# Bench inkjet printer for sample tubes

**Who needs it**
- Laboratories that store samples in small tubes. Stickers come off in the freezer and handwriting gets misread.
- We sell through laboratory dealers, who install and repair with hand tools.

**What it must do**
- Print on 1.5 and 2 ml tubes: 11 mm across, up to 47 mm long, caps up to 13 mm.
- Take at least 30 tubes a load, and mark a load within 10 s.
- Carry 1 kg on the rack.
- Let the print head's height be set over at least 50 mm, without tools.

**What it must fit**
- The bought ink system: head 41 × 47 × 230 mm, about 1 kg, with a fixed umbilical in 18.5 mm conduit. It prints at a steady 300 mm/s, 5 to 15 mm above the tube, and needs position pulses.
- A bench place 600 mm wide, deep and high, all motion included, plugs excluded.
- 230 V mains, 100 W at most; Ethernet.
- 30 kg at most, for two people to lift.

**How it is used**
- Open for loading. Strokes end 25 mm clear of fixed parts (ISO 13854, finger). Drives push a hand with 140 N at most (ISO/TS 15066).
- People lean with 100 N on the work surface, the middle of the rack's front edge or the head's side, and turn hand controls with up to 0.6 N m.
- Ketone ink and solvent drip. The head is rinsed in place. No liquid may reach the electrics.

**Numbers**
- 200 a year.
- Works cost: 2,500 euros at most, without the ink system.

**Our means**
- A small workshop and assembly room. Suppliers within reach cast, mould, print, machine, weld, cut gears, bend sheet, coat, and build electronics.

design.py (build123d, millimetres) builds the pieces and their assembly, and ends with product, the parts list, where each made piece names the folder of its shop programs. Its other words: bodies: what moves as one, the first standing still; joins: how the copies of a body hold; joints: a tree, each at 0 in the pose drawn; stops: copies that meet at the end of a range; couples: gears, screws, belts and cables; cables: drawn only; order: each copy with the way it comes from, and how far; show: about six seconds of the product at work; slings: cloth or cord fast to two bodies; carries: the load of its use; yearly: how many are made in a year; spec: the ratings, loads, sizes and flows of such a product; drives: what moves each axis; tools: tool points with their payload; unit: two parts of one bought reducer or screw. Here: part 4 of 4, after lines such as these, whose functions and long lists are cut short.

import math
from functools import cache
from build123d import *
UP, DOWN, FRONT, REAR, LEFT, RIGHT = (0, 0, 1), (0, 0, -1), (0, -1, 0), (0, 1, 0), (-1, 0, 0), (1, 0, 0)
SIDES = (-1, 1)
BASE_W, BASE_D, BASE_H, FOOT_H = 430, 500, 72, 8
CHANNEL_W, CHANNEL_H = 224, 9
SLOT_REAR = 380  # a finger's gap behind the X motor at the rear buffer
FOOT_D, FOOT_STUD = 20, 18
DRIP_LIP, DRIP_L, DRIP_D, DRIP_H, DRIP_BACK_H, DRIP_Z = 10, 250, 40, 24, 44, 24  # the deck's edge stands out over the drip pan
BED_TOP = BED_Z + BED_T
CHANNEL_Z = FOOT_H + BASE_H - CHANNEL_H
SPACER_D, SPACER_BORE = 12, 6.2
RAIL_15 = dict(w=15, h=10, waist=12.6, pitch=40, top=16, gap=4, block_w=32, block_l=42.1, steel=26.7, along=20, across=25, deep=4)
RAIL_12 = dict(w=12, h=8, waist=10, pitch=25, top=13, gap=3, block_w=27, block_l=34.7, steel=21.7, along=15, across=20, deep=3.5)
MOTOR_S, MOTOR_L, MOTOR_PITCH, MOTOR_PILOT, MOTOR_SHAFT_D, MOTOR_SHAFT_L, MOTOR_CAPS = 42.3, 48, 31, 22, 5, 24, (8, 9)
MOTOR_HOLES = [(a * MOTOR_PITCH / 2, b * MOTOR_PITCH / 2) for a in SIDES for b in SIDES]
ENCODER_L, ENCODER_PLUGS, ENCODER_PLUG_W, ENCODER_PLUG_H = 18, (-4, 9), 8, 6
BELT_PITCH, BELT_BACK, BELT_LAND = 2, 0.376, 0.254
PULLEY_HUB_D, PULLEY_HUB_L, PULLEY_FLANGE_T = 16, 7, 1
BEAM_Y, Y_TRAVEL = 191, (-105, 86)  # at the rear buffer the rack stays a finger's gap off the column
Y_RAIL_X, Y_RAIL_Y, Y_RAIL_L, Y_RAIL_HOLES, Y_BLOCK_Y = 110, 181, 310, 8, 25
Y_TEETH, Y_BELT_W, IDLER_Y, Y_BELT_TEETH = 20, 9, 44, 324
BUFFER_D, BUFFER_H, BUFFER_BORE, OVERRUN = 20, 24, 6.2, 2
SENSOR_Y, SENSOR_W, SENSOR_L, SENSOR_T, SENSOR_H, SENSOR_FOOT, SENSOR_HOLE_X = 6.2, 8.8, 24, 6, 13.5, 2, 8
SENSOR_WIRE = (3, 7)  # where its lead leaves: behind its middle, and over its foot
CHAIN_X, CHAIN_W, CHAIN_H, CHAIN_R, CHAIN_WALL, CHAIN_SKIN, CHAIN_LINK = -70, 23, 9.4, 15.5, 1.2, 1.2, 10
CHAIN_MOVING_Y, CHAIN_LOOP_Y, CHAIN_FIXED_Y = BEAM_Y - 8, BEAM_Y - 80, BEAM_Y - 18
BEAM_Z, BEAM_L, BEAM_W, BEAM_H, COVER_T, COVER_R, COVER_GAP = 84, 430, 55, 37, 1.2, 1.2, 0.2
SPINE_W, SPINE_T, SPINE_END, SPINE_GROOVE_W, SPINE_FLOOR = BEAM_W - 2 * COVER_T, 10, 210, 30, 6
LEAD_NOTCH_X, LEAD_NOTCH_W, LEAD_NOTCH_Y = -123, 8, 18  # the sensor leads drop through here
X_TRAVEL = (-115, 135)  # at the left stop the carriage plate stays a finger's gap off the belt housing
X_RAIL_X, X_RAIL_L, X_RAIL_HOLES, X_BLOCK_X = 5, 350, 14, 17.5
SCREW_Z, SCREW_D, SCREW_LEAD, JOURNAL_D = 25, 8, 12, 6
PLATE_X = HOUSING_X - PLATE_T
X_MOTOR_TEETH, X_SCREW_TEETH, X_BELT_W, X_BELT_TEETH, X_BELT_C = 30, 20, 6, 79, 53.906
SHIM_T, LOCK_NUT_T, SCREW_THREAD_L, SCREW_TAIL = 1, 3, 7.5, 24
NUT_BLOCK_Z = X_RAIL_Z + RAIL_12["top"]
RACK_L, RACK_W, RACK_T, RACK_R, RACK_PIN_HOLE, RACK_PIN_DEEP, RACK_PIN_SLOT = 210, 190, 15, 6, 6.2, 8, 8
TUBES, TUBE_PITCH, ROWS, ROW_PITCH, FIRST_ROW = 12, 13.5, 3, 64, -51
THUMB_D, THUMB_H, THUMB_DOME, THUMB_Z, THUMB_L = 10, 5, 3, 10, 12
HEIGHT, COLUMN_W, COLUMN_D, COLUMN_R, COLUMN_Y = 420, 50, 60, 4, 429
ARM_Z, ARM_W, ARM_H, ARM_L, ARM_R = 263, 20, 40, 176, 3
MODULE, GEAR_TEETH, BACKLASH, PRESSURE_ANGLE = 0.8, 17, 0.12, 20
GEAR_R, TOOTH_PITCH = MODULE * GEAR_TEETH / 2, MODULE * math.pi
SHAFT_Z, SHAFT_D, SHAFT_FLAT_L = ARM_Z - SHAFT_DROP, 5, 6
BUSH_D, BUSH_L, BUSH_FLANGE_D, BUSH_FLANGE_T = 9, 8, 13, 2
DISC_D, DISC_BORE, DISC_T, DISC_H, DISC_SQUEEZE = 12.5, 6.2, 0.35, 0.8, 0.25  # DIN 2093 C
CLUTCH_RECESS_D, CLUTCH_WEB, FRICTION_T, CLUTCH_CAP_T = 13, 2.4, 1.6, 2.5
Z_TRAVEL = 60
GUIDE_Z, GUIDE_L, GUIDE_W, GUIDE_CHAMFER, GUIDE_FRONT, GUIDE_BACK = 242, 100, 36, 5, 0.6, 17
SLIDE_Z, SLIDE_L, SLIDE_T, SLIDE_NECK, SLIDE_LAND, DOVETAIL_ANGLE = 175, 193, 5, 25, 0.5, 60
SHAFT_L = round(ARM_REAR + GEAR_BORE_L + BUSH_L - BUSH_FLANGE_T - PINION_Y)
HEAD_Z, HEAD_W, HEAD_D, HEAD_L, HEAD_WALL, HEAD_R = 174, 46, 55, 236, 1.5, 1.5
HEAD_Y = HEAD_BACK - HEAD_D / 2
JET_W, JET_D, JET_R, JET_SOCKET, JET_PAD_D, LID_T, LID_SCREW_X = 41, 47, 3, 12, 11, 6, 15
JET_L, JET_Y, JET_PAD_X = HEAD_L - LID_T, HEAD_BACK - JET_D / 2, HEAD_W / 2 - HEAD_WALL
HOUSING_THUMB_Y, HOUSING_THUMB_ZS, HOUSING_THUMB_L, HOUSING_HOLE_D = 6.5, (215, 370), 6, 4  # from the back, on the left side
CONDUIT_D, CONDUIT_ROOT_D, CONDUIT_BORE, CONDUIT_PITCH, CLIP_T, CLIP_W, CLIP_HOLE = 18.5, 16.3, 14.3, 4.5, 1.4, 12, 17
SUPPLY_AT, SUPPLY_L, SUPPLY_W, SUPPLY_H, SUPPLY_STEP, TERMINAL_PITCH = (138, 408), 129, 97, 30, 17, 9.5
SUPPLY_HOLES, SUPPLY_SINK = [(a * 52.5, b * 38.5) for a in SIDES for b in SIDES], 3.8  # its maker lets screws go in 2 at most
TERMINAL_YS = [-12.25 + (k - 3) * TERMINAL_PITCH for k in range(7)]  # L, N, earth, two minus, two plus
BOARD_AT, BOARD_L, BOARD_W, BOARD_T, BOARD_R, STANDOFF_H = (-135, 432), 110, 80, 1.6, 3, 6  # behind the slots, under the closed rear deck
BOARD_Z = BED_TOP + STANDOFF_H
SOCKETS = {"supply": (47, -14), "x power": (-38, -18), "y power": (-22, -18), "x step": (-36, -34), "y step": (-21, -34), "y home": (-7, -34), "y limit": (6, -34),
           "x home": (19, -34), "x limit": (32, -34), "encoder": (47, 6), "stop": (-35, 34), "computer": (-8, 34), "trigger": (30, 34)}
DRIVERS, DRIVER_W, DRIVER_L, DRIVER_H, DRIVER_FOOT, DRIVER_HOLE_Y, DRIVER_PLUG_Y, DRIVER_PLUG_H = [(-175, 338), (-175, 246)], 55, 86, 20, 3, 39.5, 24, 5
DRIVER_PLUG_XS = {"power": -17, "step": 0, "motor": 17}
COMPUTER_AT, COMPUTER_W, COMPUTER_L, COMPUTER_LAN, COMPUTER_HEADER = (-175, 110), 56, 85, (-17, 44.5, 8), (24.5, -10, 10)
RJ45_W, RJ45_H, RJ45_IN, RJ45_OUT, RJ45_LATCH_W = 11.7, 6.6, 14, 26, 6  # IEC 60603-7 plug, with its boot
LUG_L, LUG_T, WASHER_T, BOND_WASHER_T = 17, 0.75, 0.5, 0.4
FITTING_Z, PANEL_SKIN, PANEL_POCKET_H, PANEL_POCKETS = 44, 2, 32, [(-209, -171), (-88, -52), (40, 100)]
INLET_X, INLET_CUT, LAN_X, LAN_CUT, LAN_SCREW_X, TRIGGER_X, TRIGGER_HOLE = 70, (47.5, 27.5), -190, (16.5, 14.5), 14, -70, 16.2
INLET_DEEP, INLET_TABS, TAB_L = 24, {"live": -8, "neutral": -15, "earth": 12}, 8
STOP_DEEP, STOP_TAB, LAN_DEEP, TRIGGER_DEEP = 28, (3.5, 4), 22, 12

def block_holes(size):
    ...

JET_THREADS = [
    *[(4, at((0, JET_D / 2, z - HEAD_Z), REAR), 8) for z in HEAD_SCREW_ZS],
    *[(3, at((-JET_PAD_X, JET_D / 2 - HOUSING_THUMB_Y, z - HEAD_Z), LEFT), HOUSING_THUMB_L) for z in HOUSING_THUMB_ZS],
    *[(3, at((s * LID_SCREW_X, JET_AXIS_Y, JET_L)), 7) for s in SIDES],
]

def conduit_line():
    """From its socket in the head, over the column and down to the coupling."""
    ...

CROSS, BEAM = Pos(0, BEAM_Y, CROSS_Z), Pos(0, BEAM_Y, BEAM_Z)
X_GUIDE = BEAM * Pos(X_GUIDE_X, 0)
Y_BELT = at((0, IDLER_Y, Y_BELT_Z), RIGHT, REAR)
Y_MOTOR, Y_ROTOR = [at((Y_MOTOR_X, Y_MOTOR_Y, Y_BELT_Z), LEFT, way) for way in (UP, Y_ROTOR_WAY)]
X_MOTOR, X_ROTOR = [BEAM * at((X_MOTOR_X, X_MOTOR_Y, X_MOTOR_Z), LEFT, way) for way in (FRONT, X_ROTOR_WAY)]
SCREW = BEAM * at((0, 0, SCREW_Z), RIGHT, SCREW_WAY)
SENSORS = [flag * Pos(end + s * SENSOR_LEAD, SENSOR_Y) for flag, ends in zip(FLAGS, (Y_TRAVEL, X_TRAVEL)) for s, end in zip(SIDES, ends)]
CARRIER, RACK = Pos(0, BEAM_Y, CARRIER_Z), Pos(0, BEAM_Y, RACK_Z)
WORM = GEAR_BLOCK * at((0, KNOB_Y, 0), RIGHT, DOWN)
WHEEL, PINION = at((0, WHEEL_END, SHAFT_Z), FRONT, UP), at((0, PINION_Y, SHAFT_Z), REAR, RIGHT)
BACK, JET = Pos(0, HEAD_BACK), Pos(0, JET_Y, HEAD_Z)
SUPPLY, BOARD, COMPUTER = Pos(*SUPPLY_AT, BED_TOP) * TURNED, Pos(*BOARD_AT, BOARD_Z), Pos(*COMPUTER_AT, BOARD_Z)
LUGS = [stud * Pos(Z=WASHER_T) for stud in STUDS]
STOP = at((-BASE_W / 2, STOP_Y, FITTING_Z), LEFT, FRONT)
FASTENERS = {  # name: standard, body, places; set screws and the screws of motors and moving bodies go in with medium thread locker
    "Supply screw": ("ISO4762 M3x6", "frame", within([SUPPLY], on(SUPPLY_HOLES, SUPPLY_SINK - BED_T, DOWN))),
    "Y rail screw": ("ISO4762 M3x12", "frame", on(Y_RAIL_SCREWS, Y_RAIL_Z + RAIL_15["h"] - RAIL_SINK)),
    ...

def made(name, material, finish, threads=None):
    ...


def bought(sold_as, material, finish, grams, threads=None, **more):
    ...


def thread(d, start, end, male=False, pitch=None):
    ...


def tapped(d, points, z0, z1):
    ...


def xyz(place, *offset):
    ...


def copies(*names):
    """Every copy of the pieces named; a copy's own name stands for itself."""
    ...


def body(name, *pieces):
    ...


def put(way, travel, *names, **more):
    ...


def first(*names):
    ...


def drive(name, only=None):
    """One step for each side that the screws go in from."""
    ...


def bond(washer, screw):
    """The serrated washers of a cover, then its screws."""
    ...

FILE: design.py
def group(name, way, travel, *steps):
    return [{"group": name, "steps": list(steps)}, {"put": [f"@{name}"], "from": list(way), "travel": travel}]


def hinge(name, parent, place, axis, **more):
    return {"name": name, "type": "hinge", "on": parent, "moves": name, "at": xyz(place), "axis": list(axis), **more}


def cable(d, finish, *corners, moving=None, owner="beam"):
    """A cable along straight runs with round bends; from corner number "moving" on it belongs to the moving body."""
    points, radius = [Vector(*corner) for corner in corners], 3.3 * d
    ways = [(b - a).normalized() for a, b in zip(points, points[1:])]
    stations = [(0, points[0], ways[0])]
    for k, (before, after) in enumerate(zip(ways, ways[1:]), 1):
        back = radius * math.tan(math.radians(before.get_angle(after)) / 2)
        stations += [(k, points[k] - before * back, before), (k, points[k] + after * back, after)]
    stations.append((len(ways), points[-1], ways[-1]))
    through = [["frame" if moving is None or k < moving else owner, [round(v, 2) for v in point], [round(v, 3) for v in way]] for k, point, way in stations]
    return {"d": d, "finish": finish, "through": through}


ALUMINIUM, STEEL, STAINLESS, BRASS, GEAR_STEEL = "aluminium 6061-T6", "steel DC01", "stainless steel 303", "brass C360", "alloy steel 42CrMo4"
TUBE, EXTRUDED, WHITE, BRIGHT, BLACK = "mild steel S235", "aluminium 6063-T6", "#f2f2f2 paint", "aluminium", "black plastic"
Y_MOTOR_NAME = "NEMA stepper motor 17, 42 x 48, D shaft 5, 0.55 N m, 24 V 2 A"
X_MOTOR_NAME = Y_MOTOR_NAME + ", with 1000-line encoder"
Y_GUIDE_NAME, X_GUIDE_NAME = f"profile rail and carriages miniature 15, standard, {Y_RAIL_L} long", f"profile rail and carriages miniature 12, standard, {X_RAIL_L} long"
SCREW_NAME, IDLER_NAME = f"ball screw {SCREW_D} x {SCREW_LEAD} with flanged nut, ends machined", "toothed idler pulley GT2 on ball bearings, 20 teeth, 9 mm belt, bore 5"
FIXED_BEARING_NAME = "flanged deep groove ball bearing F686ZZ, 6 x 13 x 5"
JET_NAME = f"continuous inkjet print head {JET_W} x {JET_D} x {JET_L} with cover sensor, on its umbilical in corrugated conduit {CONDUIT_D}"
STOP_NAME, TRIGGER_NAME = "latching mushroom stop switch for a 16 mm hole, 1 NC with positive opening, 24 V 3 A, solder tabs", "round panel socket M16 x 1, 6 pins, 30 V 2 A"
MOTOR_THREADS = tapped(3, MOTOR_HOLES, 0, -4.5)
PULLEY_THREADS = [thread(3, (MOTOR_SHAFT_D / 2, 0, PULLEY_HUB_L / 2), (PULLEY_HUB_D / 2, 0, PULLEY_HUB_L / 2))]
SUPPLY_NAME = f"enclosed power supply 24 V 108 W, 4.5 A, {SUPPLY_L} x {SUPPLY_W} x {SUPPLY_H}"
BLACK_SCREWS = ("Shell screw", "Deck screw", "Cover screw", "Gear block screw")
Y_STROKE, X_STROKE = [[end + s * OVERRUN for s, end in zip(SIDES, travel)] for travel in (Y_TRAVEL, X_TRAVEL)]
Y_PER_TURN, Z_PER_TURN = Y_TEETH * BELT_PITCH, TOOTH_PITCH
SWEEP, SHELL_DRAW = 100, (BASE_W - CHANNEL_W) / 2 + 5

pieces = {
    **made("Bed", ALUMINIUM, BRIGHT), **made("Pan", STEEL, WHITE), **made("Right shell", STEEL, WHITE), **made("Left shell", STEEL, WHITE),
    **made("Front deck", STEEL, WHITE), **made("Rear deck", STEEL, WHITE), **made("Front panel", ALUMINIUM, WHITE), **made("Rear panel", ALUMINIUM, WHITE),
    **made("Drip pan", "stainless steel 304", "stainless steel"),
    **made("Upper guard", STEEL, "zinc steel"), **made("Lower guard", STEEL, "zinc steel"), **made("Drip shield", STEEL, "zinc steel"), **made("Rear post", ALUMINIUM, BRIGHT),
    **made("Motor bracket", ALUMINIUM, BRIGHT), **made("Idler bracket", ALUMINIUM, BRIGHT), **made("Front post", ALUMINIUM, BRIGHT), **made("Cross plate", ALUMINIUM, BRIGHT),
    **made("Belt clamp", ALUMINIUM, BRIGHT), **made("Chain pad", ALUMINIUM, BRIGHT), **made("Flag", "stainless steel 304", "stainless steel"), **made("Riser", ALUMINIUM, BRIGHT),
    **made("Spine", ALUMINIUM, BRIGHT), **made("Motor plate", ALUMINIUM, WHITE), **made("End block", ALUMINIUM, BRIGHT), **made("Stop ring", "rubber", "black rubber"),
    **made("Beam cover", STEEL, WHITE), **made("Belt cover", STEEL, WHITE), **made("Nut block", ALUMINIUM, BRIGHT), **made("Carriage plate", ALUMINIUM, BRIGHT),
    **made("Carrier", ALUMINIUM, BRIGHT), **made("Locating pin", STAINLESS, "stainless steel"), **made("Tube rack", "acetal (POM)", "#eeeeee plastic"), **made("Row bar", ALUMINIUM, BRIGHT),
    **made("Column shoe", ALUMINIUM, BRIGHT), **made("Column", TUBE, WHITE), **made("Column cap", ALUMINIUM, WHITE), **made("Gear block", ALUMINIUM, BRIGHT),
    **made("Worm bush", BRASS, "brass"), **made("Worm", STAINLESS, "stainless steel"), **made("Knob", STAINLESS, "stainless steel"), **made("Arm", EXTRUDED, WHITE),
    **made("Knob hub", STAINLESS, "stainless steel"), **made("Arm shaft", "hardened shaft steel", "ground steel"), **made("Worm wheel", "phosphor bronze", "bronze"), **made("Pinion", GEAR_STEEL, "blackened steel"),
    **made("Z guide", ALUMINIUM, BRIGHT), **made("Gib", "brass C260", "brass"), **made("Z slide", BRASS, "brass"), **made("Z rack", GEAR_STEEL, "blackened steel"),
    **made("Head housing", "aluminium 5052-H32", WHITE), **made("Head lid", ALUMINIUM, WHITE), **made("Motion board", "FR4", "green plastic"), **made("Deck seal", "rubber EPDM", "#eeeeee plastic"),
    "Foot": bought(f"rubber foot with stud {FOOT_D} x {FOOT_H}, M6 x {FOOT_STUD}", "rubber on steel", "black rubber", 11, [thread(6, (0, 0, FOOT_H), (0, 0, FOOT_H + FOOT_STUD), True)]),
    "Spacer": bought(f"aluminium spacer {SPACER_D} x {SPACER_BORE} x {CHANNEL_H}", "aluminium", BRIGHT, 2),
    "Buffer": bought(f"rubber bush {BUFFER_D} x {BUFFER_H} on a steel sleeve, bore {BUFFER_BORE}", "rubber on steel", "black rubber", 14),
    "Y rail": bought(Y_GUIDE_NAME, "bearing steel", "ground steel", 329),
    "Y block": bought(Y_GUIDE_NAME, "bearing steel", "ground steel", 59, tapped(3, block_holes(RAIL_15), RAIL_15["top"], RAIL_15["top"] - RAIL_15["deep"])),
    "X rail": bought(X_GUIDE_NAME, "bearing steel", "ground steel", 228),
    "X block": bought(X_GUIDE_NAME, "bearing steel", "ground steel", 34, tapped(3, block_holes(RAIL_12), RAIL_12["top"], RAIL_12["top"] - RAIL_12["deep"])),
    "Y motor caps": bought(Y_MOTOR_NAME, "die-cast aluminium", BRIGHT, 53, MOTOR_THREADS),
    "Y motor stator": bought(Y_MOTOR_NAME, "laminated steel", "black paint", 229),
    "Y motor rotor": bought(Y_MOTOR_NAME, "steel", "ground steel", 88),
    "X motor caps": bought(X_MOTOR_NAME, "die-cast aluminium", BRIGHT, 53, MOTOR_THREADS),
    "X motor stator": bought(X_MOTOR_NAME, "laminated steel", "black paint", 229),
    "X motor encoder": bought(X_MOTOR_NAME, "pa6", BLACK, 35),
    "X motor rotor": bought(X_MOTOR_NAME, "steel", "ground steel", 88),
    "Y pulley": bought(f"timing pulley GT2, {Y_TEETH} teeth, {Y_BELT_W} mm belt, bore 5", "aluminium 6061", BRIGHT, 7, PULLEY_THREADS),
    "X pulley": bought(f"timing pulley GT2, {X_MOTOR_TEETH} teeth, {X_BELT_W} mm belt, bore 5", "aluminium 6061", BRIGHT, 10, PULLEY_THREADS),

    "Screw pulley": bought(f"timing pulley GT2, {X_SCREW_TEETH} teeth, {X_BELT_W} mm belt, bore 5", "aluminium 6061", BRIGHT, 6, PULLEY_THREADS),
    "Idler": bought(IDLER_NAME, "aluminium 6061", BRIGHT, 5),
    "Idler sleeve": bought(IDLER_NAME, "bearing steel", "ground steel", 3),
    "Y belt": bought(f"timing belt GT2, {Y_BELT_TEETH} teeth, {Y_BELT_W} wide", "rubber", "black rubber", 8, flexible=True),  # cut from the roll, its ends butted under the clamp; drawn endless
    "X belt": bought(f"timing belt GT2, {X_BELT_TEETH} teeth, {X_BELT_W} wide", "rubber", "black rubber", 1.5, flexible=True),
    "Ball screw": bought(SCREW_NAME, "bearing steel", "ground steel", 145, [thread(JOURNAL_D, (0, 0, PLATE_X), (0, 0, PLATE_X - SCREW_THREAD_L), True, 0.75)]),
    "Ball nut": bought(SCREW_NAME, "bearing steel", "ground steel", 46),
    "Fixed bearing inner ring": bought(FIXED_BEARING_NAME, "bearing steel", "ground steel", 1),
    "Fixed bearing outer ring": bought(FIXED_BEARING_NAME, "bearing steel", "ground steel", 2),
    "Bearing inner ring": {"bought": "BEARING 686"},
    "Bearing outer ring": {"bought": "BEARING 686"},
    "Shim": bought("precision shim ring 6 x 8 x 1, in steps of 0.01", "steel", "steel", 0.2),  # the two between the fixed bearings are picked to the gap measured with the end play taken up, less 0.01: a light preload
    "Gib nut": {"bought": "ISO4035 M3"},
    "Lock nut": {"bought": "ISO4035 M6x0.75"},
    "Slot sensor": bought("slot photo sensor 5-24 V NPN, 5 mm slot, with 3-pin socket", "pbt", BLACK, 4),
    "Cable chain": bought(f"one-piece cable band with living hinges, {CHAIN_W} wide, R{CHAIN_R}", "pa6", BLACK, 14, flexible=True),
    "Chain end": bought(f"snap-on end bracket for a cable band {CHAIN_W} wide", "pa6", BLACK, 3),
    **{name: bought(f"knurled thumb screw M3 x {length}, domed head {THUMB_D}", "stainless steel 303", "stainless steel", grams, [thread(3, (0, 0, 0), (0, 0, -length), True)])
       for name, length, grams in (("Thumb screw", THUMB_L, 3.2), ("Housing screw", HOUSING_THUMB_L, 2.9), ("Drip screw", HOUSING_THUMB_L, 2.9))},
    "Friction washer": {"bought": "NYLON M6"},
    "Disc spring": bought(f"disc spring DIN 2093 C, {DISC_D} x {DISC_BORE} x {DISC_T}, 151 N", "spring steel 51CrV4", "blackened steel", 0.25, flexible=True),
    "Clutch cap": bought(f"solid countersunk washer M3, {DISC_D} x {CLUTCH_CAP_T}", "stainless steel 303", "stainless steel", 2),
    "Plain bush": bought(f"flanged sintered bush {SHAFT_D} x {BUSH_D} x {BUSH_L}, flange {BUSH_FLANGE_D} x {BUSH_FLANGE_T}", "sintered bronze", "bronze", 3.3),
    "Print head": bought(JET_NAME, "aluminium", BRIGHT, 740, [thread(d, xyz(place), xyz(place, 0, 0, -depth)) for d, place, depth in JET_THREADS]),
    "Drop generator": bought(JET_NAME, "stainless steel 316", "stainless steel", 130),
    "Electrodes": bought(JET_NAME, "stainless steel 316", "stainless steel", 55),
    "Gutter": bought(JET_NAME, "stainless steel 316", "stainless steel", 2),
    "Conduit": bought(JET_NAME, "pa6", "#141414 plastic", 75, flexible=True),
    "Umbilical coupling": bought(JET_NAME, "pa6", BLACK, 25),
    "Conduit clip": bought("nylon P-clip 18 mm, 12 wide, M5, black", "pa6", BLACK, 1.8, flexible=True),
    "Power supply": bought(SUPPLY_NAME, "aluminium", BRIGHT, 340, tapped(3, SUPPLY_HOLES, 0, 2)),
    "Terminal cover": bought(SUPPLY_NAME, "pc", "clear", 2),
    "Stepper driver": bought("stepper driver 10-30 V, 2.2 A, step and direction, with plug terminals", "aluminium", "black paint", 100),
    "Computer": bought("single-board computer 85 x 56 with Ethernet, 5 V 5 W", "FR4", "green plastic", 50),
    **{name: bought(f"hexagon standoff M{d} x {STANDOFF_H}, male and female", "brass", "brass", 1.2, [thread(d, (0, 0, 0), (0, 0, -STANDOFF_H), True), thread(d, (0, 0, STANDOFF_H), (0, 0, 1))])
       for name, d in (("Board standoff", 3), ("Computer standoff", 2.5))},
    "Earth lug": bought("crimp ring terminal M4, 0.5-1.5 mm2", "copper, tinned", "tin", 0.6),
    **{name: bought("serrated lock washer DIN 6798 A, 4.3 x 8", "spring steel", "zinc steel", 0.14) for name in ("Earth washer", "Pan washer")},
    **{name: bought("serrated lock washer DIN 6798 A, 3.2 x 6", "spring steel", "blackened steel", 0.06) for name in ("Shell washer", "Deck washer")},
    "Mains inlet": bought("IEC appliance inlet with switch and fuse, C14, 10 A, flange for two M3 screws 40 apart, prewired", "pa6", BLACK, 29),
    "Stop button": bought(STOP_NAME, "pa6", BLACK, 10, [thread(16, (0, 0, -0.5), (0, 0, -9.5), True, 1)]),
    "Stop button head": bought(STOP_NAME, "pa6", "red plastic", 6),
    "Stop button nut": bought(STOP_NAME, "pa6", "grey plastic", 1.5, [thread(16, (0, 0, 0), (0, 0, 4), False, 1)]),
    "Network socket": bought("RJ45 panel socket with a thin patch lead, two M3 inserts", "pa6", BLACK, 9, tapped(3, [(s * LAN_SCREW_X, 0) for s in SIDES], -PANEL_SKIN, -PANEL_SKIN - 6)),
    "Network plug": bought("RJ45 plug with boot", "pc", "grey plastic", 3),
    "Trigger socket": bought(TRIGGER_NAME, "zinc alloy, nickel plated", "nickel", 11.5, [thread(16, (0, 0, -PANEL_SKIN), (0, 0, 9.5), True, 1)]),
    "Trigger socket nut": bought(TRIGGER_NAME, "brass, nickel plated", "nickel", 1.4, [thread(16, (0, 0, 0), (0, 0, 2), False, 1)]),
    "Earth post": bought("earth bonding post 4 mm, M4 stud", "brass", BLACK, 6, [thread(4, (0, 0, 0), (0, 0, -8), True)]),
    **{name: {"bought": standard, **({"finish": "blackened steel"} if name in BLACK_SCREWS else {})} for name, (standard, _, _) in FASTENERS.items()},
}

order = [  # every dowel is pressed into its loose piece on the bench, so that no press force passes through the balls of a guide
    first("Bed"), put(UP, 14, "Shoe dowel"), put(UP, 10, "Power supply", "Terminal cover"), *drive("Supply screw"),
    put(DOWN, 10, "Spacer"), put(DOWN, 15, "Pan"), put(DOWN, 25, "Foot"),
    put(UP, 12, "Y rail"), *drive("Y rail screw"), put(FRONT, 220, "Y block-2", "Y block-4"), put(FRONT, 170, "Y block-1", "Y block-3"), put(UP, 30, "Lower guard"), *drive("Guard screw"),
    *group("y drive", UP, 20, first("Motor bracket"), put(RIGHT, 30, "Y motor caps", "Y motor stator", "Y motor rotor"), *drive("Y motor screw"), put(LEFT, 25, "Y pulley"), *drive("Y pulley screw")),
    *group("idler", UP, 10, first("Idler bracket"), put(UP, 25, "Idler", "Idler sleeve"), *drive("Idler axle")),
    put(UP, 10, "Front post", "Rear post"), *drive("Bracket screw"),
    put(UP, 10, "Chain end-1"), *drive("Fixed chain screw"), *group("cross plate", UP, 10, first("Cross plate"), put(UP, 14, "Riser foot dowel")), *drive("Y block screw"),
    {"put": ["Y belt-1"], "in_place": "threaded"}, put(UP, 10, "Belt clamp"), *drive("Clamp screw"), *drive("Tension screw"), *drive("Idler bracket screw"),  # the belt's ends are clamped before it is tightened
    put(UP, 26, "Buffer"), *drive("Buffer screw"), put(LEFT, 10, "Flag-1"), *drive("Y flag screw"), put(UP, 10, "Slot sensor-1", "Slot sensor-2"), *drive("Y sensor screw"),
    put(UP, 10, "Chain pad"), put(UP, 10, "Chain end-2"), *drive("Moving chain screw"), put(FRONT, 12, "Cable chain"),
    put(UP, 10, "Stepper driver"), *drive("Driver screw"), put(UP, 10, "Board standoff", "Computer standoff"), put(UP, 10, "Motion board", "Computer"),
    *drive("Board screw"), *drive("Computer screw"), put(REAR, 20, "Network plug"),
    put(UP, 10, *copies("Earth washer")[:3]), put(UP, 10, *copies("Earth lug")[:3]), *drive("Earth screw", only=[1, 2, 3]),
    *group("column", UP, 15, first("Column shoe"), put(UP, 35, "Column"), *drive("Column screw")), *drive("Shoe screw"),
    *group("rear panel", UP, 80, first("Rear panel"), put(REAR, 40, "Mains inlet"), *drive("Inlet screw"),
           put(FRONT, 20, "Network socket", "Trigger socket"), put(REAR, 12, "Trigger socket nut", "Earth post"), *drive("Network screw"),
           put(FRONT, 10, "Earth washer-4"), put(FRONT, 10, "Earth lug-4"), *drive("Earth screw", only=[4])),
    put(UP, 15, "Front panel"), *bond("Pan washer", "Pan screw"), put(UP, 25, "Upper guard"),
    *[step for k in (1, 2) for step in group(f"riser {k}", UP, 10, first(f"Riser-{k}"), put(UP, 14, f"Riser dowel-{k}"))], *drive("Riser screw"),
    *group("x drive", UP, 10, first("Spine"), put(LEFT, 14, "Plate dowel"),
           put(UP, 12, "X rail"), *drive("X rail screw"), put(RIGHT, 260, "X block-1"), put(RIGHT, 225, "X block-2"), put(UP, 10, "Nut block"), *drive("X block screw"), put(REAR, 10, "Flag-2"), *drive("X flag screw"),
           *group("screw", RIGHT, 270, first("Ball screw", "Ball nut"), put(RIGHT, 15, "Stop ring-2"), put(RIGHT, 10, "Bearing outer ring", "Bearing inner ring")), *drive("Ball nut screw"),
           *group("motor plate", LEFT, 45, first("Motor plate"), put(RIGHT, 10, "Fixed bearing outer ring-1", "Fixed bearing inner ring-1"), put(RIGHT, 10, "Stop ring-1")), *drive("Plate screw"),
           put(LEFT, 35, "Shim-1"), put(LEFT, 35, "Shim-2"), put(LEFT, 30, "Fixed bearing outer ring-2", "Fixed bearing inner ring-2"), put(LEFT, 30, "Shim-3"), put(LEFT, 30, "Lock nut-1"), put(LEFT, 30, "Lock nut-2"),
           put(RIGHT, 25, "End block"), *drive("End block screw"),
           put(RIGHT, 30, "X motor caps", "X motor stator", "X motor encoder", "X motor rotor"), *drive("X motor screw"),
           put(LEFT, 25, "X pulley", "Screw pulley"), *drive("X pulley screw"), *drive("Screw pulley screw"),
           {"put": ["X belt-1"], "in_place": "wound"},  # laid over the pulleys as they go on, and tightened in the motor's slots
           put(UP, 20, "Slot sensor-3", "Slot sensor-4"), *drive("X sensor screw")),
    *drive("Spine screw"), put(UP, 45, "Beam cover"), put(UP, 50, "Belt cover"), *drive("Cover screw"),
    # the base is still open here: every lead is laid and plugged in, and then the drip shield roofs the supply's terminals, and decks and shells close the base
    put(UP, 35, "Drip shield"), *drive("Shield screw"),
    put(UP, HEIGHT, "Rear deck"), put(FRONT, SLOT_REAR + 5, "Front deck"), *bond("Deck washer", "Deck screw"), put(UP, 10, "Deck seal"), put(RIGHT, SHELL_DRAW, "Right shell"),
    *group("left shell", LEFT, SHELL_DRAW, first("Left shell"), put(LEFT, 40, "Stop button", "Stop button head"), put(RIGHT, 35, "Stop button nut")), *bond("Shell washer", "Shell screw"),
    put(FRONT, DRIP_D + 5, "Drip pan"), put(FRONT, 15, "Drip screw"),
    *group("carriage plate", UP, 10, first("Carriage plate"), put(UP, 14, "Carrier dowel")), *drive("Carriage screw"),
    *group("carrier", UP, 10, first("Carrier"), put(DOWN, 15, "Locating pin")), *drive("Carrier screw"),
    *group("rack", UP, 12, first("Tube rack"),
           *[step for k in range(1, ROWS + 1) for step in group(f"bar {k}", UP, 15, first(f"Row bar-{k}"), put(DOWN, 10, f"Bar dowel-{2 * k - 1}", f"Bar dowel-{2 * k}"))],
           put(RIGHT, 15, "Thumb screw")),
    *drive("Rest screw"), *group("gear block", UP, 190, first("Gear block"), put(LEFT, 15, "Worm bush-1"), *drive("Bush screw", only=[1]), put(FRONT, 35, "Plain bush-3")), *drive("Gear block rear screw"), *drive("Gear block screw"),
    *group("arm", FRONT, 40, first("Arm"), *drive("Arm dowel"), put(REAR, 10, "Plain bush-1"), put(FRONT, 10, "Plain bush-2"),
           put(FRONT, SHAFT_L, "Arm shaft"), put(REAR, 35, "Worm wheel"), put(FRONT, 15, "Pinion"), *drive("Gear screw")), *drive("Arm bolt"),
    put(RIGHT, 50, "Worm", lead=TOOTH_PITCH, at=xyz(WORM)), put(RIGHT, 35, "Worm bush-2"), *drive("Bush screw", only=[2]),
    *group("knob", RIGHT, 20, first("Knob hub"), put(RIGHT, 10, "Friction washer"), put(RIGHT, 12, "Knob"), put(RIGHT, 8, "Disc spring-1"), put(RIGHT, 8, "Disc spring-2"), put(RIGHT, 5, "Clutch cap"), *drive("Clutch screw")),
    *drive("Knob screw"), put(UP, 15, "Column cap"), *drive("Cap screw"),
    *group("z slide", FRONT, 20, first("Z guide"), put(FRONT, 10, "Gib"),
           *group("slide", DOWN, 130, first("Z slide"), put(REAR, 10, "Z rack"), *drive("Z rack screw"), *drive("Stop screw", only=[1])), *drive("Stop screw", only=[2]), *drive("Gib screw"), put(REAR, 5, "Gib nut")),
    *drive("Guide bolt"),
    put(UP, SLIDE_L + 5, "Print head", "Drop generator", "Electrodes", "Gutter", "Conduit", "Umbilical coupling"), *drive("Head screw"), {"put": ["Conduit clip-1"], "in_place": "opened"}, *drive("Clip screw"),
    put(FRONT, HEAD_D, "Head lid"), *drive("Lid screw"), put(FRONT, HEAD_D + 5, "Head housing"), put(LEFT, 15, "Housing screw"),
]


def socket(name, z=BOARD_Z + BOARD_T + 1, across=0):
    x, y = SOCKETS[name]
    return BOARD_AT[0] + x + across, BOARD_AT[1] + y, z


def driver_plug(k, name, z=BED_TOP + DRIVER_H + DRIVER_PLUG_H):
    return DRIVERS[k][0] + DRIVER_PLUG_XS[name], DRIVERS[k][1] + DRIVER_PLUG_Y, z


def terminal(k, x=SUPPLY_AT[0] - SUPPLY_L / 2 + SUPPLY_STEP / 2 - 3.3):
    return x, SUPPLY_AT[1] - TERMINAL_YS[k], BED_TOP + SUPPLY_H - 11.6


def mains_wire(tab, k, finish):
    x = INLET_X + INLET_TABS[tab]
    return cable(MAINS_D, finish, (x, TAB_Y, FITTING_Z), terminal(k, x), terminal(k))


def supply_wire(k, x, y, across, finish):
    z, (to_x, to_y, _) = WIRE_Z, socket("supply", across=across)
    return cable(MAINS_D, finish, terminal(k), terminal(k, x), (x, y, z), (to_x + 36, y, z), (to_x, to_y, z + 4), socket("supply", across=across))


def y_sensor_lead(k, name, lane):
    x, y, z = xyz(SENSORS[k], SENSOR_T / 2, *SENSOR_WIRE)
    return cable(SENSOR_D, GREY, (x, y, z), (x, y + 14, z), (lane, y + 26, z - 4), (lane, LANE_Y, z - 4), (lane, LANE_Y, WIRE_Z + 4), socket(name, WIRE_Z + 4), socket(name))


def through_chain(d, finish, lane, fixed, moving):
    """A flat lead that drops into its lane on the bed, runs round the chain's bend, and rises through the left slot into the beam."""
    x, low, high = CHAIN_X + lane, BED_TOP + CHAIN_H / 2, CHAIN_TOP_Z
    *fixed, (y, z) = fixed
    before = cable(d, finish, *fixed, (x, y, z), (x, y, low), (x, CHAIN_FIXED_Y, low))
    after = cable(d, finish, (x, CHAIN_MOVING_Y, high), (x, moving[0][1], high), *moving, moving=0)
    bend = [["frame", [x, CHAIN_LOOP_Y, low], list(FRONT)], ["frame", [x, CHAIN_LOOP_Y - CHAIN_R, low + CHAIN_R], list(UP)], ["beam", [x, CHAIN_LOOP_Y, high], list(REAR)]]
    return {**before, "through": before["through"] + bend + after["through"]}


def from_socket(name, z):
    """Up out of a socket and over the board's edge."""
    return [socket(name), socket(name, z), (LANE_Y, z)]


def stop_wire(s):
    """From its tab, over the computer and along the left wall."""
    (x, y, z), lane = xyz(STOP, s * STOP_TAB[0], STOP_TAB[1], -STOP_DEEP - TAB_L), STOP_LANE_Z + s
    end = socket("stop", lane, s * 1.25)
    return cable(STOP_D, "red plastic", (x, y, z), (x + 15, y, z), (x + 15, y, lane), (WALL_X, y + 40, lane), (WALL_X, end[1] - 20, lane), end, socket("stop", across=s * 1.25))


def to_x_motor(k):
    x, y, z = xyz(X_MOTOR, ENCODER_PLUGS[k], -MOTOR_S / 2 - ENCODER_PLUG_H, ENCODER_PLUG_W / 2 - MOTOR_L - ENCODER_L)
    return [(x, y, CHAIN_TOP_Z), (x, y, z)]


def to_x_sensor(k, s):
    x, y, z = xyz(SENSORS[k], -s * SENSOR_T / 2, *SENSOR_WIRE)
    drop, low = LEAD_NOTCH_X + 2.3 + s * 0.7, BEAM_Z + SPINE_T + 1.5 * FLAT_SIGNAL_T
    run = [(x - 26, y, low), (x - 14, y, z)] if s > 0 else []
    return [(drop, y + 10 + s * 2, CHAIN_TOP_Z), (drop, y, CHAIN_TOP_Z + 14), (drop, y, low if run else z), *run, (x, y, z)]


def umbilical_line(d, finish, across):
    line, steps = conduit_line(), 24
    return {"d": d, "finish": finish, "through": [["head" if k < 2 else "frame", [round(v, 2) for v in line @ (k / steps) + (across, 0, 0)], [round(v, 3) for v in line % (k / steps)]] for k in range(steps + 1)]}


MAINS_D, STOP_D, SENSOR_D, SIGNAL_D, MOTOR_D, GREY, EARTH = 2.2, 1.6, 2.4, 3.4, 4.4, "grey plastic", "#7fae2a plastic"
FLAT_MOTOR_T, FLAT_SIGNAL_T = 1.4, 1  # high-flex flat cable: 5 x 0.34 mm2, 7.5 wide, for the motor; 0.14 mm2, 4.2 wide for the encoder and 3.2 for a sensor
TAB_Y, WIRE_Z, STOP_LANE_Z, LANE_Y, BAY_X, WALL_X, CHAIN_TOP_Z = BASE_D - INLET_DEEP - TAB_L, 46, 67, 382, -143, -207, BED_TOP + CHAIN_H / 2 + 2 * CHAIN_R
EARTH_ENDS = [xyz(lug, LUG_L, 0, 2.2) for lug in LUGS]
Y_PLUG, HEADER, LAN_PLUG = xyz(Y_MOTOR, 0, MOTOR_S / 2 + 4, MOTOR_CAPS[1] - MOTOR_L), xyz(COMPUTER, *COMPUTER_HEADER), xyz(COMPUTER * Pos(*COMPUTER_LAN), 0, RJ45_OUT, 0)

# Rails: mains 100-240 V, fused at 2 A and switched in the inlet, feeds the supply; its earth goes to a stud of its own on the bed.
#   Two more studs earth the supply and the rear panel; each lug lies on a serrated washer on bare metal.
#   Pan, shells and decks are bonded to the panels by a serrated washer on a bare spot under every screw, and bare threads. The fifth core of the X motor's cable earths the beam.
#   24 V 4.5 A from the supply to the motion board, fused there at 4 A.
#   24 V motor rail, through the board's stop relay and a MOSFET in series: 1.5 A to each driver. The stop button opens both, which cuts the drivers and the print trigger.
#   Releasing it closes only the relay, without load. After a reset at the computer the MOSFET ramps the rail up; the controller refuses that if either has stuck.
#   5 V 2 A from the board's converter: computer 1 A, controller, encoder and four sensors 0.2 A.
# Y motor, set to 1.6 A a phase: driver 1, 4 x 0.5 mm2. X motor, set to 1 A a phase: driver 2, flat cable through the chain. Each driver takes step, direction and enable from the board.
# X encoder and X home and limit sensors: board inputs, by flat cables through the chain. Y home and limit sensors: board inputs, along the bed. No brakes and no fan.
# Trigger and encoder pulses go to the ink cabinet by the trigger socket, each tube's text by the network; ink, return, earth, jet signals and the cover sensor run through the conduit.
# The moving leads are tied to both ends of the chain and to the left riser, and the stop button's pair has a loop of slack for drawing the shell off; ties, loop and small plugs are not drawn
cables = [
    mains_wire("live", 0, "brown plastic"),
    mains_wire("neutral", 1, "blue plastic"),
    cable(MAINS_D, EARTH, (INLET_X + INLET_TABS["earth"], TAB_Y, FITTING_Z), (INLET_X + INLET_TABS["earth"], TAB_Y - 8, FITTING_Z), (EARTH_ENDS[0][0] - 28, TAB_Y - 8, FITTING_Z),
          (EARTH_ENDS[0][0] - 10, *EARTH_ENDS[0][1:]), EARTH_ENDS[0]),
    cable(MAINS_D, EARTH, EARTH_ENDS[1], (EARTH_ENDS[1][0], EARTH_ENDS[1][1] + 8, EARTH_ENDS[1][2]), terminal(2, EARTH_ENDS[1][0]), terminal(2)),
    cable(MAINS_D, EARTH, EARTH_ENDS[2], (EARTH_ENDS[2][0] - 8, *EARTH_ENDS[2][1:]), (EARTH_ENDS[3][0] + 8, *EARTH_ENDS[3][1:]), EARTH_ENDS[3]),
    supply_wire(4, 63, 387, 2.5, BLACK),
    supply_wire(5, 67, 384, -2.5, "red plastic"),
    cable(SIGNAL_D, BLACK, socket("y power"), socket("y power", 56), (-186, 404, 56), driver_plug(0, "power", 68), driver_plug(0, "power")),
    *[cable(SIGNAL_D, finish, socket(f"{axis} {name}"), socket(f"{axis} {name}", z), driver_plug(k, name, z), driver_plug(k, name))
      for k, axis, name, z, finish in ((1, "x", "power", 68, BLACK), (0, "y", "step", 64, GREY), (1, "x", "step", 68, GREY))],
    cable(MOTOR_D, BLACK, driver_plug(0, "motor"), driver_plug(0, "motor", 67.5), (-128, Y_PLUG[1], 67.5), (-128, Y_PLUG[1], 38), (-80, Y_PLUG[1], 38), (-64, *Y_PLUG[1:]), Y_PLUG),
    through_chain(FLAT_SIGNAL_T, GREY, -8.3, from_socket("x home", 50), to_x_sensor(2, -1)),
    through_chain(FLAT_SIGNAL_T, GREY, -4.7, from_socket("x limit", 54), to_x_sensor(3, 1)),
    through_chain(FLAT_SIGNAL_T, GREY, -0.6, from_socket("encoder", 58), to_x_motor(1)),
    through_chain(FLAT_MOTOR_T, BLACK, 5.9, [driver_plug(1, "motor"), driver_plug(1, "motor", 58), (BAY_X, 290, 58), (BAY_X, 290, 44), (BAY_X, 355, 44), (355, 44)], to_x_motor(0)),
    y_sensor_lead(0, "y home", BAY_X - 1.5),
    y_sensor_lead(1, "y limit", BAY_X + 1.5),
    *[stop_wire(s) for s in SIDES],
    cable(SIGNAL_D, BLACK, socket("computer"), socket("computer", 60), (WALL_X, 430, 60), (WALL_X, 400, 33), (WALL_X, HEADER[1], 33), (WALL_X, HEADER[1], 60), (*HEADER[:2], 60), HEADER),
    cable(SIGNAL_D, "white plastic", LAN_PLUG, (LAN_PLUG[0], LAN_PLUG[1] + 8, LAN_PLUG[2]), (WALL_X - 3.5, LAN_PLUG[1] + 28, LAN_PLUG[2]), (WALL_X - 3.5, 445, LAN_PLUG[2]), (LAN_X, 468, FITTING_Z),
          (LAN_X, BASE_D - LAN_DEEP, FITTING_Z)),
    cable(SIGNAL_D, GREY, socket("trigger"), socket("trigger", 50), (TRIGGER_X, socket("trigger")[1], FITTING_Z), (TRIGGER_X, BASE_D - TRIGGER_DEEP, FITTING_Z)),
    umbilical_line(3, "white plastic", -4), umbilical_line(4.5, GREY, 0), umbilical_line(3, "white plastic", 4),
]

product = {
    "name": "Lab tube inkjet marking station",
    "yearly": 200,
    "pieces": pieces,
    "bodies": {
        **body("frame", "Bed"),
        **body("beam", "Y block", "Cross plate", "Belt clamp", "Chain pad", "Chain end-2", "Flag-1", "Riser", "Spine", "X rail", "Motor plate", "End block", "Stop ring", "Fixed bearing outer ring", "Bearing outer ring",
               "X motor caps", "X motor stator", "X motor encoder", "X belt", "Slot sensor-3", "Slot sensor-4", "Beam cover", "Belt cover"),
        **body("carriage", "X block", "Nut block", "Ball nut", "Flag-2", "Carriage plate", "Carrier", "Locating pin", "Tube rack", "Row bar", "Thumb screw"),
        **body("y rotor", "Y motor rotor", "Y pulley"),
        **body("idler", "Idler"),
        **body("x rotor", "X motor rotor", "X pulley"),
        **body("ball screw", "Ball screw", "Fixed bearing inner ring", "Bearing inner ring", "Shim", "Lock nut", "Screw pulley"),
        **body("knob", "Worm", "Knob hub", "Friction washer", "Knob", "Disc spring", "Clutch cap"),
        **body("arm shaft", "Arm shaft", "Worm wheel", "Pinion"),
        **body("head", "Z slide", "Z rack", "Head housing", "Housing screw", "Head lid", "Print head", "Drop generator", "Electrodes", "Gutter"),
    },
    "joins": [
        *[[dowel, "Bed-1", "press"] for dowel in copies("Shoe dowel")],
        *[[dowel, riser, "press"] for dowel, riser in zip(copies("Riser dowel"), copies("Riser"))],
        *[[dowel, "Spine-1", "press"] for dowel in copies("Plate dowel")],
        *[[dowel, "Carriage plate-1", "press"] for dowel in copies("Carrier dowel")],
        *[[dowel, f"Row bar-{k // 2 + 1}", "press"] for k, dowel in enumerate(copies("Bar dowel"))],
        *[[pin, "Carrier-1", "press"] for pin in copies("Locating pin")],
        *[[dowel, "Cross plate-1", "press"] for dowel in copies("Riser foot dowel")],
        *[[dowel, "Arm-1", "press"] for dowel in copies("Arm dowel")],
        *[[bush, seat, "press"] for bush, seat in zip(copies("Plain bush"), ("Arm-1", "Arm-1", "Gear block-1"))],
        *[[f"Fixed bearing outer ring-{k}", "Motor plate-1", "press"] for k in (1, 2)],
        ["Bearing inner ring-1", "Ball screw-1", "press"],
        ["Stop ring-1", "Motor plate-1", "glue"], ["Stop ring-2", "End block-1", "glue"],
        *[["Deck seal-1", deck, "glue"] for deck in ("Front deck-1", "Rear deck-1")],
        ["Tube rack-1", "Carrier-1", "rests"],
        ["Network plug-1", "Computer-1", "snap"], ["Conduit-1", "Conduit clip-1", "clamp"], *[["Cable chain-1", end, "snap"] for end in copies("Chain end")],
    ],
    "joints": [
        {"name": "y", "type": "slide", "on": "frame", "moves": "beam", "at": xyz(CROSS), "axis": list(REAR), "range": Y_STROKE},
        {"name": "x", "type": "slide", "on": "beam", "moves": "carriage", "at": xyz(X_GUIDE, 0, 0, NUT_BLOCK_Z), "axis": list(RIGHT), "range": X_STROKE},
        {"name": "z", "type": "slide", "on": "frame", "moves": "head", "at": xyz(BACK, 0, 0, GUIDE_Z + GUIDE_L / 2), "axis": list(UP), "range": [0, Z_TRAVEL]},
        hinge("y rotor", "frame", Y_ROTOR, LEFT), hinge("idler", "frame", Y_BELT, LEFT), hinge("x rotor", "beam", X_ROTOR, RIGHT), hinge("ball screw", "beam", SCREW, RIGHT),
        hinge("knob", "frame", WORM, RIGHT, range=[0, round(360 * Z_TRAVEL / Z_PER_TURN, 1)]), hinge("arm shaft", "frame", PINION, FRONT),
    ],
    "couples": [
        {"follows": "y rotor", "drive": "y", "ratio": 360 / Y_PER_TURN, "between": ["Y pulley-1", "Cross plate-1"], "belt": "Y belt-1"},
        {"follows": "idler", "drive": "y rotor", "between": ["Idler-1", "Y pulley-1"], "belt": "Y belt-1"},
        {"follows": "ball screw", "drive": "x", "ratio": -360 / SCREW_LEAD, "between": ["Ball screw-1", "Ball nut-1"], "unit": True},
        {"follows": "x rotor", "drive": "ball screw", "between": ["X pulley-1", "Screw pulley-1"], "belt": "X belt-1"},
        {"follows": "arm shaft", "drive": "knob", "ratio": 1 / GEAR_TEETH, "between": ["Worm wheel-1", "Worm-1"]},
        {"follows": "z", "drive": "arm shaft", "ratio": math.radians(GEAR_R), "between": ["Z rack-1", "Pinion-1"]},
    ],
    "stops": [
        {"joint": "y", "at": Y_STROKE[0], "between": ["Cross plate-1", "Buffer-1"]}, {"joint": "y", "at": Y_STROKE[1], "between": ["Cross plate-1", "Buffer-2"]},
        {"joint": "x", "at": X_STROKE[0], "between": ["Nut block-1", "Stop ring-1"]}, {"joint": "x", "at": X_STROKE[1], "between": ["Ball nut-1", "Stop ring-2"]},
        {"joint": "z", "at": 0, "between": ["Stop screw-2", "Z guide-1"]}, {"joint": "z", "at": Z_TRAVEL, "between": ["Stop screw-1", "Z guide-1"]},
    ],
    "slings": [["Cable chain-1", "frame", "beam"], ["Conduit-1", "frame", "head"]],
    "drives": [  # rated at full speed, peak at low speed, less the losses; the stage is open, so the drivers' currents keep both pushes to 70 N
        {"joint": "y", "by": ["Y motor stator-1", "Y motor rotor-1"], "rated": 39, "peak": 70, "speed": 200},  # the controller ramps it at 0.6 m/s2 at most, so the tubes don't slide
        {"joint": "x", "by": ["X motor stator-1", "X motor rotor-1"], "rated": 45, "peak": 70, "speed": 300},
    ],
    "tools": [{"on": "Tube rack-1", "at": xyz(RACK, 0, 0, RACK_T), "payload_kg": 1}],
    "cables": cables,
    "order": order,
    "show": [
        {"move": {"knob": 1440, "x": SWEEP, "y": ROW_PITCH}, "seconds": 1.2},
        {"move": {"x": -SWEEP}, "seconds": 1.1, "steady": True}, {"move": {"y": 0}, "seconds": 0.7},
        {"move": {"x": SWEEP}, "seconds": 1.1, "steady": True}, {"move": {"y": -ROW_PITCH}, "seconds": 0.7},
        {"move": {"x": -SWEEP}, "seconds": 1.1, "steady": True},
        {"move": {"x": 0, "y": Y_TRAVEL[0], "knob": 4680}, "seconds": 1.2},
    ],
    "carries": [{"on": ["Tube rack-1"], "newtons": 10}],
    "spec": {
        "size": [None, 570, None], "grams": 25000, "volts": 230, "watts": 100,
        "loads": [  # fingers on the knob against a stop, and a hand leaning on deck, rack and head
            {"joint": "knob", "newton_metres": 0.6},
            {"on": "Front deck-1", "newtons": 100, "way": list(DOWN), "at": [0, BEAM_Y, CHANNEL_Z]},
            {"on": "Tube rack-1", "newtons": 100, "way": list(DOWN), "at": xyz(RACK, 0, 10 - RACK_W / 2, RACK_T)},
            {"on": "Head housing-1", "newtons": 100, "way": list(LEFT), "at": [HEAD_W / 2, HEAD_Y, ARM_Z]},
        ],
    },
}
